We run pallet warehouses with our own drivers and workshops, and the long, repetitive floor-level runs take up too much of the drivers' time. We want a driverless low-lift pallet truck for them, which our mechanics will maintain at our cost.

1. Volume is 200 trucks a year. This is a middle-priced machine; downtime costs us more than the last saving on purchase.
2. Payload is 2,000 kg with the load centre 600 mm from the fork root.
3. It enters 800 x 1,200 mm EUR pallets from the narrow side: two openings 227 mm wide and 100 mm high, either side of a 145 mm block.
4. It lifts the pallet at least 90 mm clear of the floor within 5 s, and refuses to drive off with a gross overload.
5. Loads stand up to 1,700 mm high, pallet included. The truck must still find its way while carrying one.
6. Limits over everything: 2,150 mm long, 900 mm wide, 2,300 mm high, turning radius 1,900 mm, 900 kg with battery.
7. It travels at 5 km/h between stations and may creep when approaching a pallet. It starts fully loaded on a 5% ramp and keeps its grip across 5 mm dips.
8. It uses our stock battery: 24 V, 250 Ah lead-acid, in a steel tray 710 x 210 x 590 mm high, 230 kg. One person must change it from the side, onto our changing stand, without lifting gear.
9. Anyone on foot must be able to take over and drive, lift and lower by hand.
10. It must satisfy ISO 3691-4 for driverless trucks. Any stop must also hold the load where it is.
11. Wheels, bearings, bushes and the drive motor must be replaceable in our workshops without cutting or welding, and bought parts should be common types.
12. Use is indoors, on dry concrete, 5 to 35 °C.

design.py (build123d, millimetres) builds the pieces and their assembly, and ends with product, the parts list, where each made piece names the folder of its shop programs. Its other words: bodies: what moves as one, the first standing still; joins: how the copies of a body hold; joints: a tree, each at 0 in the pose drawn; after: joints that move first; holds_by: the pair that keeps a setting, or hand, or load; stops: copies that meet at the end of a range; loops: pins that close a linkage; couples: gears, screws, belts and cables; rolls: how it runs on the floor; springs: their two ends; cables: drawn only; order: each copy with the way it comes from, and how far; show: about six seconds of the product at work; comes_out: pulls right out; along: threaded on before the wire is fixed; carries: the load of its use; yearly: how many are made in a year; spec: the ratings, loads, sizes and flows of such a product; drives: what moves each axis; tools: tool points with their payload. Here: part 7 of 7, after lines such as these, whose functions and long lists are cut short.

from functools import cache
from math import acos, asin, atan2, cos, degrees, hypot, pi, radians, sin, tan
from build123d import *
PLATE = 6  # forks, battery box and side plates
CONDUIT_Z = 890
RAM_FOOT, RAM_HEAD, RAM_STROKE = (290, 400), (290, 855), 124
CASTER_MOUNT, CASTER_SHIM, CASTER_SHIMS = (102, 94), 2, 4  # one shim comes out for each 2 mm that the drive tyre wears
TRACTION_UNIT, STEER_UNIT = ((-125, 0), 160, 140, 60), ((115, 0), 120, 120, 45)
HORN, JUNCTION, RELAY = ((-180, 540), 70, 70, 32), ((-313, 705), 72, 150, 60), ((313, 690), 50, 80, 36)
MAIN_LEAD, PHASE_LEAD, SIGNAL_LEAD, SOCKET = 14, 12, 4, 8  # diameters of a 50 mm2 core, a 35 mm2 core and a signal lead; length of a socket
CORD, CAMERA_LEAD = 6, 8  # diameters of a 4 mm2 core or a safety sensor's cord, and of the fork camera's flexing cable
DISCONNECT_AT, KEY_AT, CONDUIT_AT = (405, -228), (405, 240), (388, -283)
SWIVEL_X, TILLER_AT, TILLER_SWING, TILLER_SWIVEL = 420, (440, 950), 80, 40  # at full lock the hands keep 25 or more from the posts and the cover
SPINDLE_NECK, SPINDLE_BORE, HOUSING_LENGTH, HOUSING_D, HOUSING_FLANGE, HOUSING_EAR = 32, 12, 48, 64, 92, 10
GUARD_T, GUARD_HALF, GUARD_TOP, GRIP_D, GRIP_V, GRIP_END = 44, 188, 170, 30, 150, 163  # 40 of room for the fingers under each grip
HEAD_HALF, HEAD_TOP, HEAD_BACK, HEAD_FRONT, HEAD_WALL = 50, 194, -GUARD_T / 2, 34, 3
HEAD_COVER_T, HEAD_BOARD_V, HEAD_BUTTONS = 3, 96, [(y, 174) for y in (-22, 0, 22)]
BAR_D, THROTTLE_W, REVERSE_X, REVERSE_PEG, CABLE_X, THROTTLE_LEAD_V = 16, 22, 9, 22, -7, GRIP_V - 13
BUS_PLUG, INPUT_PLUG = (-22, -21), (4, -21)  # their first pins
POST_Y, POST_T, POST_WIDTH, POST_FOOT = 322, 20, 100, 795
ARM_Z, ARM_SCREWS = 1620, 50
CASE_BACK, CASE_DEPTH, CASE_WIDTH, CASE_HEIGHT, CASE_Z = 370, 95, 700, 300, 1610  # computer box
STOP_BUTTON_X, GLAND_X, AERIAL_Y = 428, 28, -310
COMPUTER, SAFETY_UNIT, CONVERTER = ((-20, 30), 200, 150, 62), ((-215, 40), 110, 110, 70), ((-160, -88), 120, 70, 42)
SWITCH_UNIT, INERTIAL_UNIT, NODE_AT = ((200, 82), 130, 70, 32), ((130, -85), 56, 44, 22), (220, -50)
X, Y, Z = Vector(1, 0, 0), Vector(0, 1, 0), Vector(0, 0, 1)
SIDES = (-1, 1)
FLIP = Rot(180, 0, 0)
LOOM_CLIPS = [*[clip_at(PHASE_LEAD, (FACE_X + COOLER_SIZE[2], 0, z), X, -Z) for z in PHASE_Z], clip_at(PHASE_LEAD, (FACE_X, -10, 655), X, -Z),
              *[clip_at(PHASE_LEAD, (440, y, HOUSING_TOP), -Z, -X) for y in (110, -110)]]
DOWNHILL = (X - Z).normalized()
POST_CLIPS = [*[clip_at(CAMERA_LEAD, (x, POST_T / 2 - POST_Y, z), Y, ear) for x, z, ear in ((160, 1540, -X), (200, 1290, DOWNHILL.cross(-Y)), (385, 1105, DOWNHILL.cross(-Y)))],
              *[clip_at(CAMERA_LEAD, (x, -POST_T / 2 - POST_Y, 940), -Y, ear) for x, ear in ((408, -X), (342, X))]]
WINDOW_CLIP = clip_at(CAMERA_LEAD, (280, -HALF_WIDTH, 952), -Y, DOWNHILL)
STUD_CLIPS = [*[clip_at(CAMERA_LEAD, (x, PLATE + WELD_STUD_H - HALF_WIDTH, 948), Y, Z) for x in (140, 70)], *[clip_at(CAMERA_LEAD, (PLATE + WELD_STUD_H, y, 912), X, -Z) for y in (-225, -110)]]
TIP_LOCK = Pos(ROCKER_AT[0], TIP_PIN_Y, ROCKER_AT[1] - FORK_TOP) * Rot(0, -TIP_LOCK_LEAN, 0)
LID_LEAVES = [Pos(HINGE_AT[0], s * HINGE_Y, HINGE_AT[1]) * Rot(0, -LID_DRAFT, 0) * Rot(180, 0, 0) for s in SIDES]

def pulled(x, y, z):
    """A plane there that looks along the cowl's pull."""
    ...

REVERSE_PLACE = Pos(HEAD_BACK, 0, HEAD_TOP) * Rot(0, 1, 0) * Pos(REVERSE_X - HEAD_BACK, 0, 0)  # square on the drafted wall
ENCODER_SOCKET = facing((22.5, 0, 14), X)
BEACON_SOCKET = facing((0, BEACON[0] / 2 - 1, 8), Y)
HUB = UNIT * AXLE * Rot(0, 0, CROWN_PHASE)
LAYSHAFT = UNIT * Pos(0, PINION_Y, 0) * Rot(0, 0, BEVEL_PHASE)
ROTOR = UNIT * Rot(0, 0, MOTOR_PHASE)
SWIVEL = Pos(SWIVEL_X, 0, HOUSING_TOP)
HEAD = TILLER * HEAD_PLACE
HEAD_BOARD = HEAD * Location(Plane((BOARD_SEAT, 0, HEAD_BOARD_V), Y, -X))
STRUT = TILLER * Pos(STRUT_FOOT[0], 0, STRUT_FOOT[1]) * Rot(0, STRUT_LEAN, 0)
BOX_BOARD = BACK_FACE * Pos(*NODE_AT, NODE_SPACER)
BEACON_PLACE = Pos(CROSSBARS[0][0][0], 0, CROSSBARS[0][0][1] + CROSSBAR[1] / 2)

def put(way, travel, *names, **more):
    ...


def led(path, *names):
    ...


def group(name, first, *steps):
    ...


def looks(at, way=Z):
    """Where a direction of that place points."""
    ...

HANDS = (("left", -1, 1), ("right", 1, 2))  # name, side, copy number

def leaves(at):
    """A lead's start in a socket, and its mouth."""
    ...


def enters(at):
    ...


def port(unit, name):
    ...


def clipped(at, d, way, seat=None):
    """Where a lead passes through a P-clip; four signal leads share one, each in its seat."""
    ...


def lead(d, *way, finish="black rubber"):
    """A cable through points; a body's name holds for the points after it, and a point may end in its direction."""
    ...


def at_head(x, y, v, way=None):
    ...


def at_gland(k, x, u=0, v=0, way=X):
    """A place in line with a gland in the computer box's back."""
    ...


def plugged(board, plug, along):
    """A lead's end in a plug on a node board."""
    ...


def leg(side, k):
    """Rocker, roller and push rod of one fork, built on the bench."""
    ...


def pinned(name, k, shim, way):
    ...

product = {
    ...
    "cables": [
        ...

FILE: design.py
        *[lead(2, "tiller", at_head(0, s * (HEAD_HALF + 1), THROTTLE_LEAD_V, -s * Y), at_head(0, s * 30, THROTTLE_LEAD_V, -s * Y), plugged(HEAD_BOARD, INPUT_PLUG, 5 + s)) for s in SIDES],
        *[lead(1.2, "tiller", at_head(-3, y + s, v, -Z), at_head(-12, y / 2 + 6 + s, GRIP_V, -Z), at_head(-2, 15 + y / 6 + s, 122, X), plugged(HEAD_BOARD, INPUT_PLUG, pin))
          for k, (y, v) in enumerate(HEAD_BUTTONS) for s, pin in ((-1, 2), (1, 8 + 2 * k))],
        *[lead(1.2, "tiller", at_head(REVERSE_X, 2 * s, HEAD_TOP - 22, -Z), at_head(12, 14 + 2 * s, GRIP_V, -Z), at_head(6, 4 + pin, 128), plugged(HEAD_BOARD, INPUT_PLUG, pin)) for s, pin in ((-1, 18), (0, 14), (1, 16))],
        lead(SIGNAL_LEAD, leaves(SWIVEL * Pos(0, 0, -HOUSING_LENGTH) * FLIP * ENCODER_SOCKET), (468, 35, 808, Y), (430, 80, 790, -X), enters(port(STEER_UNIT, "tiller"))),
        lead(3, "tiller base", (431.5, 0, 941.5, -X - Z), (424.3, 0, 918, -Z), (424.3, 0, 890, -Z), "frame", (424.3, 0, 805, -Z), (440, -10, 792), (460, -50, 830), clipped(LOOM_CLIPS[5], PHASE_LEAD, -Y, 1),
             (456, -200, 822), (446, -280, 722), enters(port(JUNCTION, "pitch"))),
        # gantry: main conduit, fork camera, lidar, top camera, beacon
        lead(20, leaves(port(SAFETY_UNIT, "conduit")), (398, -283, 1490, -Z), (398, -283, 1430, -Z), (380, -283, 1300, -Z), (386, -283, 1100), (*CONDUIT_AT, 900, -Z), (*CONDUIT_AT, 868, -Z), enters(port(JUNCTION, "conduit"))),
        # The fork camera's cable stands in an arch between post and battery box, which takes up the lift; it enters the window above the battery's way
        lead(CAMERA_LEAD, *[at_gland(1, x, way=-X) for x in (8, -24)], (225, -304, ARM_Z, -X), clipped(POST_CLIPS[0], CAMERA_LEAD, -Z), (160, -306, 1360, -Z), *[clipped(at, CAMERA_LEAD, DOWNHILL) for at in POST_CLIPS[1:3]],
             (421, -305, 1069, DOWNHILL), (437, -POST_Y, 1041, -Y - Z), (421, -339, 1013, -X - Z), clipped(POST_CLIPS[3], CAMERA_LEAD, -Z), (375, -340, 905, -X), clipped(POST_CLIPS[4], CAMERA_LEAD, Z),
             (347, -344, 1012, Z), (329, -372, 1046, -X - 1.4 * Y), (307, -398, 1012, -Z - X / 4), "load", (293, -370, 966), clipped(WINDOW_CLIP, CAMERA_LEAD, -X - Z), (252, -369, 934, -X - Z / 4), (227, -355, 931, Y - X * 0.6), (205, -332, 946, Vector(-2, 0.5, 1)),
             *[clipped(at, CAMERA_LEAD, -X) for at in STUD_CLIPS[:2]], (14, -300, 935, Y - Z / 3), *[clipped(at, CAMERA_LEAD, Y) for at in STUD_CLIPS[2:]], (38, -34, 904, Y - Z / 4), (PLATE + 2, 0, CONDUIT_Z, -X)),
        lead(16, "load", *[(x, 0, CONDUIT_Z, -X) for x in (PLATE + 2, -2)], (-54, 0, 830), (-66, 0, 650, -Z), (-28, 0, 505, -Z), (-75, 0, 455, -X)),  # its conduit on the battery box's front
        lead(5, at_gland(1, 8, v=-2), (402, -292, 1594), (424, -262, 1525), (432, -150, 1490, Y), (405, 110, 1490, Y), (392, 170, 1530, Z), enters(port(SWITCH_UNIT, "fork camera"))),
        lead(SIGNAL_LEAD, at_gland(1, 8, v=2.5), (410, -284, 1604), (422, -258, 1560), (408, -246, 1528), enters(port(CONVERTER, "camera"))),
        lead(5, leaves(port(SWITCH_UNIT, "lidar")), (440, 131, 1709, -Y), *[at_gland(2, x, -1, 3, -X) for x in (45, -22)], (328, 130, 1709, Y), (328, 272, 1700, Y), (300, 298, 1695, -X),
             (170, 303, 1720), (135, 303, 1790, Z), (135, 286, 1842), (125, 205, 1922), (75, 115, 1928), (58, 76, 1960), (82, 40, 2000), (72, 6, 2004), (47, 0, 2004, -X), finish="grey rubber"),
        lead(5, leaves(port(SWITCH_UNIT, "top camera")), (440, 131, 1698, -Y), *[at_gland(2, x, -1, -3, -X) for x in (45, -22)], (328, 130, 1703, Y), (328, 272, 1694, Y), (300, 298, 1689, -X),
             (185, 297, 1708), (150, 301, 1790, Z), (150, 286, 1842), (155, 205, 1922), (190, 90, 1932), (225, 66, 1970), (290, 15, 1982), (390, 0, 2012, X), (476, 0, 1984), (497, 0, 1928, Vector(1, 0, -2)), finish="grey rubber"),
        lead(3, leaves(BEACON_PLACE * BEACON_SOCKET), (125, 270, 1396, Y), (140, 307, 1440, Z), (170, 307, 1620), (300, 304, 1690, X), (333, 272, 1697, -Y), (333, 130, 1706, -Y), *[at_gland(2, x, 3.5) for x in (-22, 16)],
             (405, 116, 1726, Z), (412, 90, 1750, -Y), (412, -150, 1746, -Y), enters(port(SAFETY_UNIT, "beacon"))),
        # inside the computer box
        lead(SIGNAL_LEAD, (STOP_BUTTON_X, -303, CASE_Z + 5, Y), (STOP_BUTTON_X, -291, 1640, Z), enters(port(SAFETY_UNIT, "left stop"))),
        lead(SIGNAL_LEAD, (STOP_BUTTON_X, 303, CASE_Z + 5, -Y), (STOP_BUTTON_X, 290, 1660, Z), (426, 250, 1742, -Y), (426, -175, 1742, -Y), enters(port(SAFETY_UNIT, "right stop"))),
        lead(5, leaves(port(SAFETY_UNIT, "supply")), enters(port(CONVERTER, "in"))),
        lead(5, leaves(port(CONVERTER, "out")), (400, -152, 1595, Z), enters(port(COMPUTER, "supply"))),
        lead(5, leaves(port(SAFETY_UNIT, "computer")), enters(port(COMPUTER, "safety"))),
        lead(5, leaves(port(COMPUTER, "network")), enters(port(SWITCH_UNIT, "computer"))),
        lead(5, leaves(port(COMPUTER, "screen")), (415, 120, 1628, Y), (435, 145, 1625, X)),
        lead(SIGNAL_LEAD, leaves(port(COMPUTER, "board")), (415, 170, 1552), plugged(BOX_BOARD, BUS_PLUG, 4)),
        lead(SIGNAL_LEAD, leaves(port(SAFETY_UNIT, "board")), (415, -140, 1590, -Z), (422, -60, 1562, Y), (425, 190, 1525, Y), plugged(BOX_BOARD, INPUT_PLUG, 9)),
        lead(SIGNAL_LEAD, leaves(port(COMPUTER, "inertial")), enters(port(INERTIAL_UNIT, "in"))),
        lead(3, (398, AERIAL_Y, 1750, -Z), (398, -280, 1738, Y), (398, 130, 1744, Y), enters(port(SWITCH_UNIT, "aerial"))),
    ],
    # Screws in the drive unit, the casters, the tiller and the gantry are set in threadlocker.
    "order": [
        # drive frame
        {"put": ["Bulkhead-1"]}, put(-X, 80, "Crank lug", "Ram foot", "Gap guard"), put(X, 150, "Link bracket"), put(X, 30, "Cover stay"), put(Z, 100, "Post seat"), put(X, 300, "Deck"), put(-Z, 80, "Steering stop"), put(X, 150, "Bulkhead rib"), put(X, 320, "Frame web"), put(X, 300, "Caster lug"),
        put(Y, 12, "Pin keeper-1,6,11"), put(-Y, 12, "Pin keeper-2,3,5,12"), put(X, 150, "Spring seat"), put(-Z, 100, "Spring post"), put(X, 30, "Bumper"), put(X - Y, 200, "Left side plate"), put(X + Y, 200, "Right side plate"),
        # what lies behind the drive unit
        put(-X, 20, "Hose grommet"), put(X, 300, "Battery gland", "Latch gland", "Steering fuse", "Main clip-3,4,5,6", "Loom clip-4", "Cord clip-1,2"), put(X, 300, "Switchgear screw-5,6", "Clip screw-3,4,5,6,10,14,15"),
        put(-Z, 80, "Loom clip-5,6"), put(-Z, 80, "Clip screw-11,12"), put(Y, 20, "Scanner clip"), put(Y, 20, "Clip screw-13"),
        # casters
        put(-Z, 140, "Caster spring"),
        *[step for side, s, k in HANDS for step in (
            group(f"{side} caster arm", f"Caster boss-{k}", put(X, 20, f"Caster plate-{k}"), put(-s * Y, 30, f"Caster bush-{2 * k - 1}"), put(s * Y, 30, f"Caster bush-{2 * k}")),
            put(-Z, 150, f"@{side} caster arm"), put(-s * Y, 160, f"Caster pin-{k}"), put(s * Y, 12, f"Pin shim-{k + 6}"), put(s * Y, 12, f"Caster circlip-{k}"))],
        put(-Z, 80, "Caster stop screw"), *[put(-Z, 140, f"Caster shim-{k},{k + CASTER_SHIMS}") for k in range(CASTER_SHIMS, 0, -1)],
        put(-Z, 140, "Caster mount", "Caster fork", "Caster wheel"), put(-Z, 130, "Caster bolt"),
        # gearbox
        group("layshaft", "Pinion sleeve", put(-Z, 30, "Pinion bearing cup-1"), put(Z, 30, "Pinion bearing cup-2"), put(-Z, 30, "Pinion bearing cone-1"), put(-Z, 10, "Pinion shim"), put(-Z, 125, "Bevel pinion"), put(Z, 95, "Pinion spacer"), put(Z, 50, "Pinion bearing cone-2"),
              put(looks(LAYSHAFT, X), 60, "Spur key"), put(Z, 30, "Spur wheel"), put(Z, 20, "Spur washer"), put(Z, 30, "Spur bolt")),
        group("motor", "Motor stator + Motor rotor", put(looks(ROTOR, X), 20, "Motor key"), put(-Z, 30, "Motor pinion"), put(-Z, 10, "Pinion washer"), put(-Z, 20, "Pinion screw"),
              put(-Z, 60, "Nose seal"), put(looks(ROTOR, X), 20, "Brake key"), put(Z, 90, "Brake magnet", "Brake disc"), put(Z, 80, "Brake screw"), put(Z, 60, "Brake circlip"), put(Z, 30, "Motor encoder"), put(Z, 30, "Encoder screw")),
        group("case cover", "Case cover", put(-Y, 12, "Cover seal"), put(Y, 5, "Plug ring-1"), put(Y, 20, "Oil plug-1")),
        group("drive unit", "Gear case", put(-Y, 50, "Hub bearing cup-1"), put(Y, 100, "Hub bearing cup-2"), put(-Y, 40, "Hub bearing cone-1"), put(-Y, 20, "Hub seal"), put(-Y, 110, "Wheel shaft"), put(Y, 110, "Hub spacer"),
              put(Y, 100, "Hub bearing cone-2"), put(Y, 80, "Crown shim"), led([looks(HUB, X) * 10, Y * 80], "Crown key"), put(Y, 90, "Crown wheel"), put(Y, 40, "Crown washer"), put(Y, 60, "Crown bolt"), put(Z, 145, "@layshaft"), put(Z, 60, "Sleeve screw"),
              put(Y, 40, "@case cover"), put(Y, 25, "Case cover screw"), put(-Y, 5, "Plug ring-2"), put(-Y, 20, "Oil plug-2"), put(Z, 10, "Top seal"),
              put(Z, 30, "Case dowel"), put(Z, 40, "Case top"), put(Z, 40, "Case top screw"), put(Z, 20, "Ring gear"), put(Z, 30, "Slewing inner ring", "Slewing outer ring"), put(Z, 70, "Ring screw", "Vent screw"),
              put(Z, 5, "Breather ring"), put(Z, 15, "Breather"), put(-Y, 90, "Wheel centre", "Drive tyre"), put(-Y, 30, "Wheel bolt")),
        put(-Z, 430, "@drive unit"), led([Z * 45, X * 320], "Slewing screw"), led([Z * 140, X * 350], "@motor"), led([Z * 345, X * 320], "Motor screw"),
        group("steering drive", "Steering motor + Steering output", put(-Z, 45, "Steering pinion"), put(Y, 50, "Pinion spring pin")),
        group("steering encoder", "Steering encoder + Encoder shaft", put(-Z, 45, "Encoder pinion"), put(Y, 50, "Encoder spring pin")),
        put(Z, 85, "@steering drive"), led([Z * 290, X * 320], "Steering screw"), put(Z, 85, "@steering encoder"), put(Z, 60, "Steering encoder screw"), put(X, 60, "Proximity switch"),
        # gantry and automation
        group("box front", "Box front", put(X, 40, "Touchscreen", "Screen glass")),
        group("box", "Computer box", put(Z, 10, "Clinch nut-1,2,3"), put(-Z, 10, "Clinch nut-4,5,6"), put(X, 110, "Backplate"), put(X, 110, "Computer", "Safety controller", "Converter", "Network switch", "Inertial sensor", "Board spacer"),
              put(X, 100, "Unit screw", "Node board-1"), put(X, 100, "Board screw"),
              put(-Z, 20, "Main gland"), put(-X, 20, "Camera gland", "Mast gland"), put(Z, 20, "Aerial"), led([Z * 9, X * 100], "Main gland nut"), put(X, 100, "Camera gland nut", "Mast gland nut"), put(-Z, 15, "Aerial nut")),
        group("gantry", "Left post", put(Y, 30, "Crossbar"), put(Y, 30, "Right post"), put(X, 30, "Box arm"), put(Z, 20, "Top plate"), put(Z, 35, "Top plate screw"), put(Z, 10, "Lidar spacer"), put(Z, 20, "Lidar base", "Lidar optics"),
              put(-Z, 40, "Lidar screw"), put(-Z, 20, "Camera bracket"), put(-Z, 20, "Bracket screw"), put(-Z, 100, "Camera-1"), put(-Y, 20, "Camera screw-1,2"), put(Y, 20, "Camera screw-3,4"),
              put(Y, 20, "Cable clip-1,2,3"), put(Y, 20, "Cable clip screw-1,2,3"),
              put(Z, 20, "Beacon"), put(X, 40, "@box"), put(X, 110, "Box bolt"),
              *[step for s, k in ((-1, 1), (1, 3)) for step in (put(s * Y, 30, f"Stop button body-{k}", f"Stop button head-{k}"), led([-s * Y * 20, X * 70], f"Stop button nut-{k}"), led([-s * Y * 10, X * 70], f"Stop button contacts-{k}"))],
              put(X, 60, "@box front"), put(-Z, 15, "Box front screw-1,2,3"), put(Z, 15, "Box front screw-4,5,6")),
        put(Z, 120, "@gantry"), put(Z, 100, "Post shim"), put(-Y, 60, "Post pin-1"), put(Y, 60, "Post pin-2"), put(Y, 50, "Post bolt-1,2,3,4"), put(-Y, 50, "Post bolt-5,6,7,8"),
        put(-Y, 20, "Cable clip-4,5"), put(-Y, 20, "Cable clip screw-4,5"),
        # hydraulics and power electrics
        led([X * 75 + Z * 80, X * 20 + Z * 10, X * 250], "Power pack"), put(-X, 40, "Pack bolt"),
        group("controllers", "Controller plate", put(X, 30, "Traction controller", "Steering driver", "Loom clip-1,2,3"), put(X, 80, "Controller screw", "Clip screw-7,8,9")),
        put(X, 300, "@controllers"), put(X, 30, "Plate screw"),
        put(X, 300, "Contactor", "Main fuse", "Junction box", "Horn", "Control relay"), put(X, 45, "Switchgear screw-1,2,3,4,7,8,9,10,11,12"),
        *[group(f"{side} link", f"Upper link-{k}", put(Y, 30, f"Link bush-{2 * k - 1},{2 * k}")) for side, _, k in HANDS],
        # load frame and linkage
        group("crank", "Crank tube", put(-Y, 140, "Crank finger-2"), put(-Y, 100, "Crank finger-1"), put(Y, 140, "Crank finger-3"), put(Y, 100, "Crank finger-4"), put(-Y, 50, "Crank arm-1"), put(Y, 50, "Crank arm-2"),
              put(Y, 12, "Pin keeper-9"), put(-Y, 12, "Pin keeper-10"), put(-Y, 40, "Crank bush-1"), put(Y, 40, "Crank bush-2"), put(Y, 30, "Arm bush")),
        *[step for side, _, k in HANDS for step in leg(side, k)],
        group("load frame", "Battery box", put(X, 320, "Battery floor", "Battery guide"), put(-Z, 150, "Keel"), put(-Z, 150, "Heel plate"), put(-Z, 100, "Fork"), put(-Z, 60, "Fork stiffener"), put(-Y, 30, "Fork screw-1,3"), put(Y, 30, "Fork screw-2,4"), put(-X, 30, "Fork tip"),
              put(Y, 20, "Clip stud-1,2"), put(X, 20, "Clip stud-3,4"), put(X, 100, "Back wall"), put(X, 60, "Latch nut"), put(X, 80, "Ram rib", "Link lug", "Lift flag"), put(X, 60, "Pin keeper-4,7,8"),
              put(X, 100, "Ram barrel", "Ram rod"), put(X, 60, "Ram spacer"), put(-Y, 115, "Ram pin"), put(Y, 12, "Lift shim-4"), put(Y, 12, "Ram circlip"),
              *[step for side, s, k in HANDS for step in (put(X, 80, f"@{side} link"), *pinned("Link", k + 2, f"Pin shim-{k + 2}", -s * Y))], put(X, 30, "Main clip-1,2", "Cord clip-3"), put(X, 20, "Clip screw-1,2,16"),
              put(Y, 30, "Latch switch"), put(-Y, 20, "Cable clip-6"), put(-Y, 20, "Cable clip screw-6"), put(Y, 20, "Cable clip-7,8"), put(X, 20, "Cable clip-9,10"), put(Y, 20, "Clip nut-1,2"), put(X, 20, "Clip nut-3,4"),
              put(Z, 40, "Ball unit cup", "Ball unit ball"), put(-Y, 10, "Battery pad"), put(-Y, 25, "Latch stop"),
              put(-Z, 150, "@crank"), put(-Y, 680, "Crank shaft"), *[led([s * Y * 10, -Z * 120], f"Crank {part}-{k}") for _, s, k in HANDS for part in ("shim", "circlip")],
              *[step for side, s, k in HANDS for step in (put(-Z, 100, f"@{side} leg"), put(s * Y, 180, f"Rocker pin-{k}"), put(looks(TIP_LOCK, -Z), 60, f"Tip spring pin-{k}"), *pinned("Rod", k, f"Pin shim-{k + 4}", -s * Y))],
              put(-X, 30, "Battery plug"), put(-X, 60, "Plug screw"), put(Z, 15, "Battery grommet"), put(-X, 15, "Conduit grommet"), put(X, 20, "Hinge leaf", "Lid leaf"), put(X, 20, "Hinge screw"),
              led([-X * 2, Z * 60], "Battery lid"), put(X, 30, "Lid lip"), put(looks(LID_LEAVES[0], X), 25, "Lid screw"), put(looks(LID_LEAVES[0], -X), 15, "Lid washer"), put(looks(LID_LEAVES[0], -X), 15, "Lid nut"),
              put(-X, 30, "Fork camera bracket"), put(-X, 20, "Fork bracket screw"), put(Z, 30, "Camera-2"), put(-Z, 20, "Fork camera screw")),
        put(-X, 200, "@load frame"),
        *[step for _, s, k in HANDS for step in (*pinned("Lift", k, f"Lift shim-{k}", -s * Y), led([s * Y * 60, X * 200], f"Link pin-{k}"),
                                                   led([-s * Y * 12, X * 200], f"Pin shim-{k}"), led([-s * Y * 12, X * 200], f"Link circlip-{k}"))],
        led([-Y * 110, -X * 150, -Y * 300], "Lift pin-3"), led([Y * 85, -X * 150, -Y * 500], "Lift shim-3"), led([Y * 85, -X * 150, -Y * 500], "Lift circlip-3"),
        put(-Y, 730, "Battery tray", "Battery cells", "Battery handle"), put(-Y, 25, "Battery latch"), put(-Y, 35, "Latch screw"),
        # tiller
        group("swivel", "Swivel housing", put(Z, 20, "Swivel bearing outer ring-1", "Swivel bearing inner ring-1"), put(-Z, 45, "Swivel spacer"),
              put(-Z, 20, "Swivel bearing outer ring-2", "Swivel bearing inner ring-2")),
        led([-Z * 5, X * 200], "@swivel"), put(-Z, 60, "Housing screw"), put(Z, 20, "Top panel"), put(Z, 30, "Stop button body-2", "Stop button head-2"), put(Z, 30, "Key switch head", "Key switch lock"),
        put(-Z, 30, "Stop button nut-2", "Key switch nut"), put(-Z, 30, "Stop button contacts-2", "Key switch contacts"),
        group("head cover", "Head cover", put(looks(HEAD, -X), 35, "Button body", "Button cap"), put(looks(HEAD, X), 30, "Button nut")),
        group("head", "Tiller head", put(looks(HEAD, -X), 60, "Node board-2"), put(looks(HEAD, -X), 60, "Head board screw"), put(looks(HEAD * REVERSE_PLACE), 30, "Reverse switch", "Reverse pad"),
              led([looks(HEAD * REVERSE_PLACE, -Z) * 21, looks(HEAD, -X) * 50], "Reverse pad nut"), put(looks(HEAD, -X), 30, "@head cover"), put(looks(HEAD, -X), 25, "Head cover screw"),
              put(Y, 340, "Handle bar"), *[step for _, s, k in HANDS for step in (put(s * Y, 130, f"Throttle hub-{k}", f"Throttle wheel-{k}"), put(s * Y, 100, f"Grip-{k}"))]),
        group("handle", "Tiller arm", put(looks(HEAD), 150, "@head"), put(-Y, 45, "Grip screw-1"), put(Y, 45, "Grip screw-2"), put(looks(HEAD, -X), 20, "Head tab screw")),
        group("tiller", "Tiller spindle", put(Z, 20, "Tiller turret"), put(Z, 20, "Tiller cheek"), put(-Y, 20, "Cheek bush-1"), put(Y, 20, "Cheek bush-2"), put(-Z, 30, "Swivel stop"),
              put(Z, 70, "Pitch sensor"), put(-Y, 20, "Pitch sensor screw"), put(X, 50, "Gas spring tube", "Gas spring rod"), put(Y, 40, "Strut foot pin"), put(looks(STRUT), 220, "@handle"),
              put(Y, 100, "Pitch pin"), put(Y, 110, "Strut head pin"), put(-Y, 50, "Pitch stop-1"), put(Y, 50, "Pitch stop-2")),
        put(Z, 110, "@tiller"), put(-Z, 30, "Spindle circlip"), led([-Z * 26, X * 150], "Tiller sensor"), put(-Z, 35, "Sensor screw"), led([-Z * 12, X * 150], "Centring screw"), led([-Z * 25, X * 150], "Centring spring"),
        # covers and scanner
        led([X * 22, Z * 120, X * 250], "Drive cover"), put(X, 20, "Cover screw"), put(pulled(0, 0, 0).z_dir, 260, "Top cowl"), put(Z, 25, "Cowl screw"),
        put(X, 15, "Lead grommet"), put(X, 20, "Scanner guard"), put(X, 20, "Guard bolt"), put(X, 130, "Scanner body", "Scanner optics"), put(-Z, 20, "Scanner screw"),
    ],
    "show": [
        {"move": {"lift": -RAM_STROKE}, "seconds": 1.2}, {"move": {"traction": -300}, "seconds": 1.2}, {"move": {"lift": 0}, "seconds": 1.2}, {"move": {"traction": 0}, "seconds": 1.2},
        {"move": {"steering": 90, "tiller": 55, "tiller swivel": TILLER_SWIVEL}, "seconds": 1}, {"move": {"steering": 0, "tiller": 0, "tiller swivel": 0}, "seconds": 1},
    ],
    "spec": {"size": [1913, 778, 2082], "volts": 24, "grams": 800000,
             "loads": [{"joint": "tiller", "newtons": 400}, {"in": "Ram barrel-1", "bar": 160}]},
}
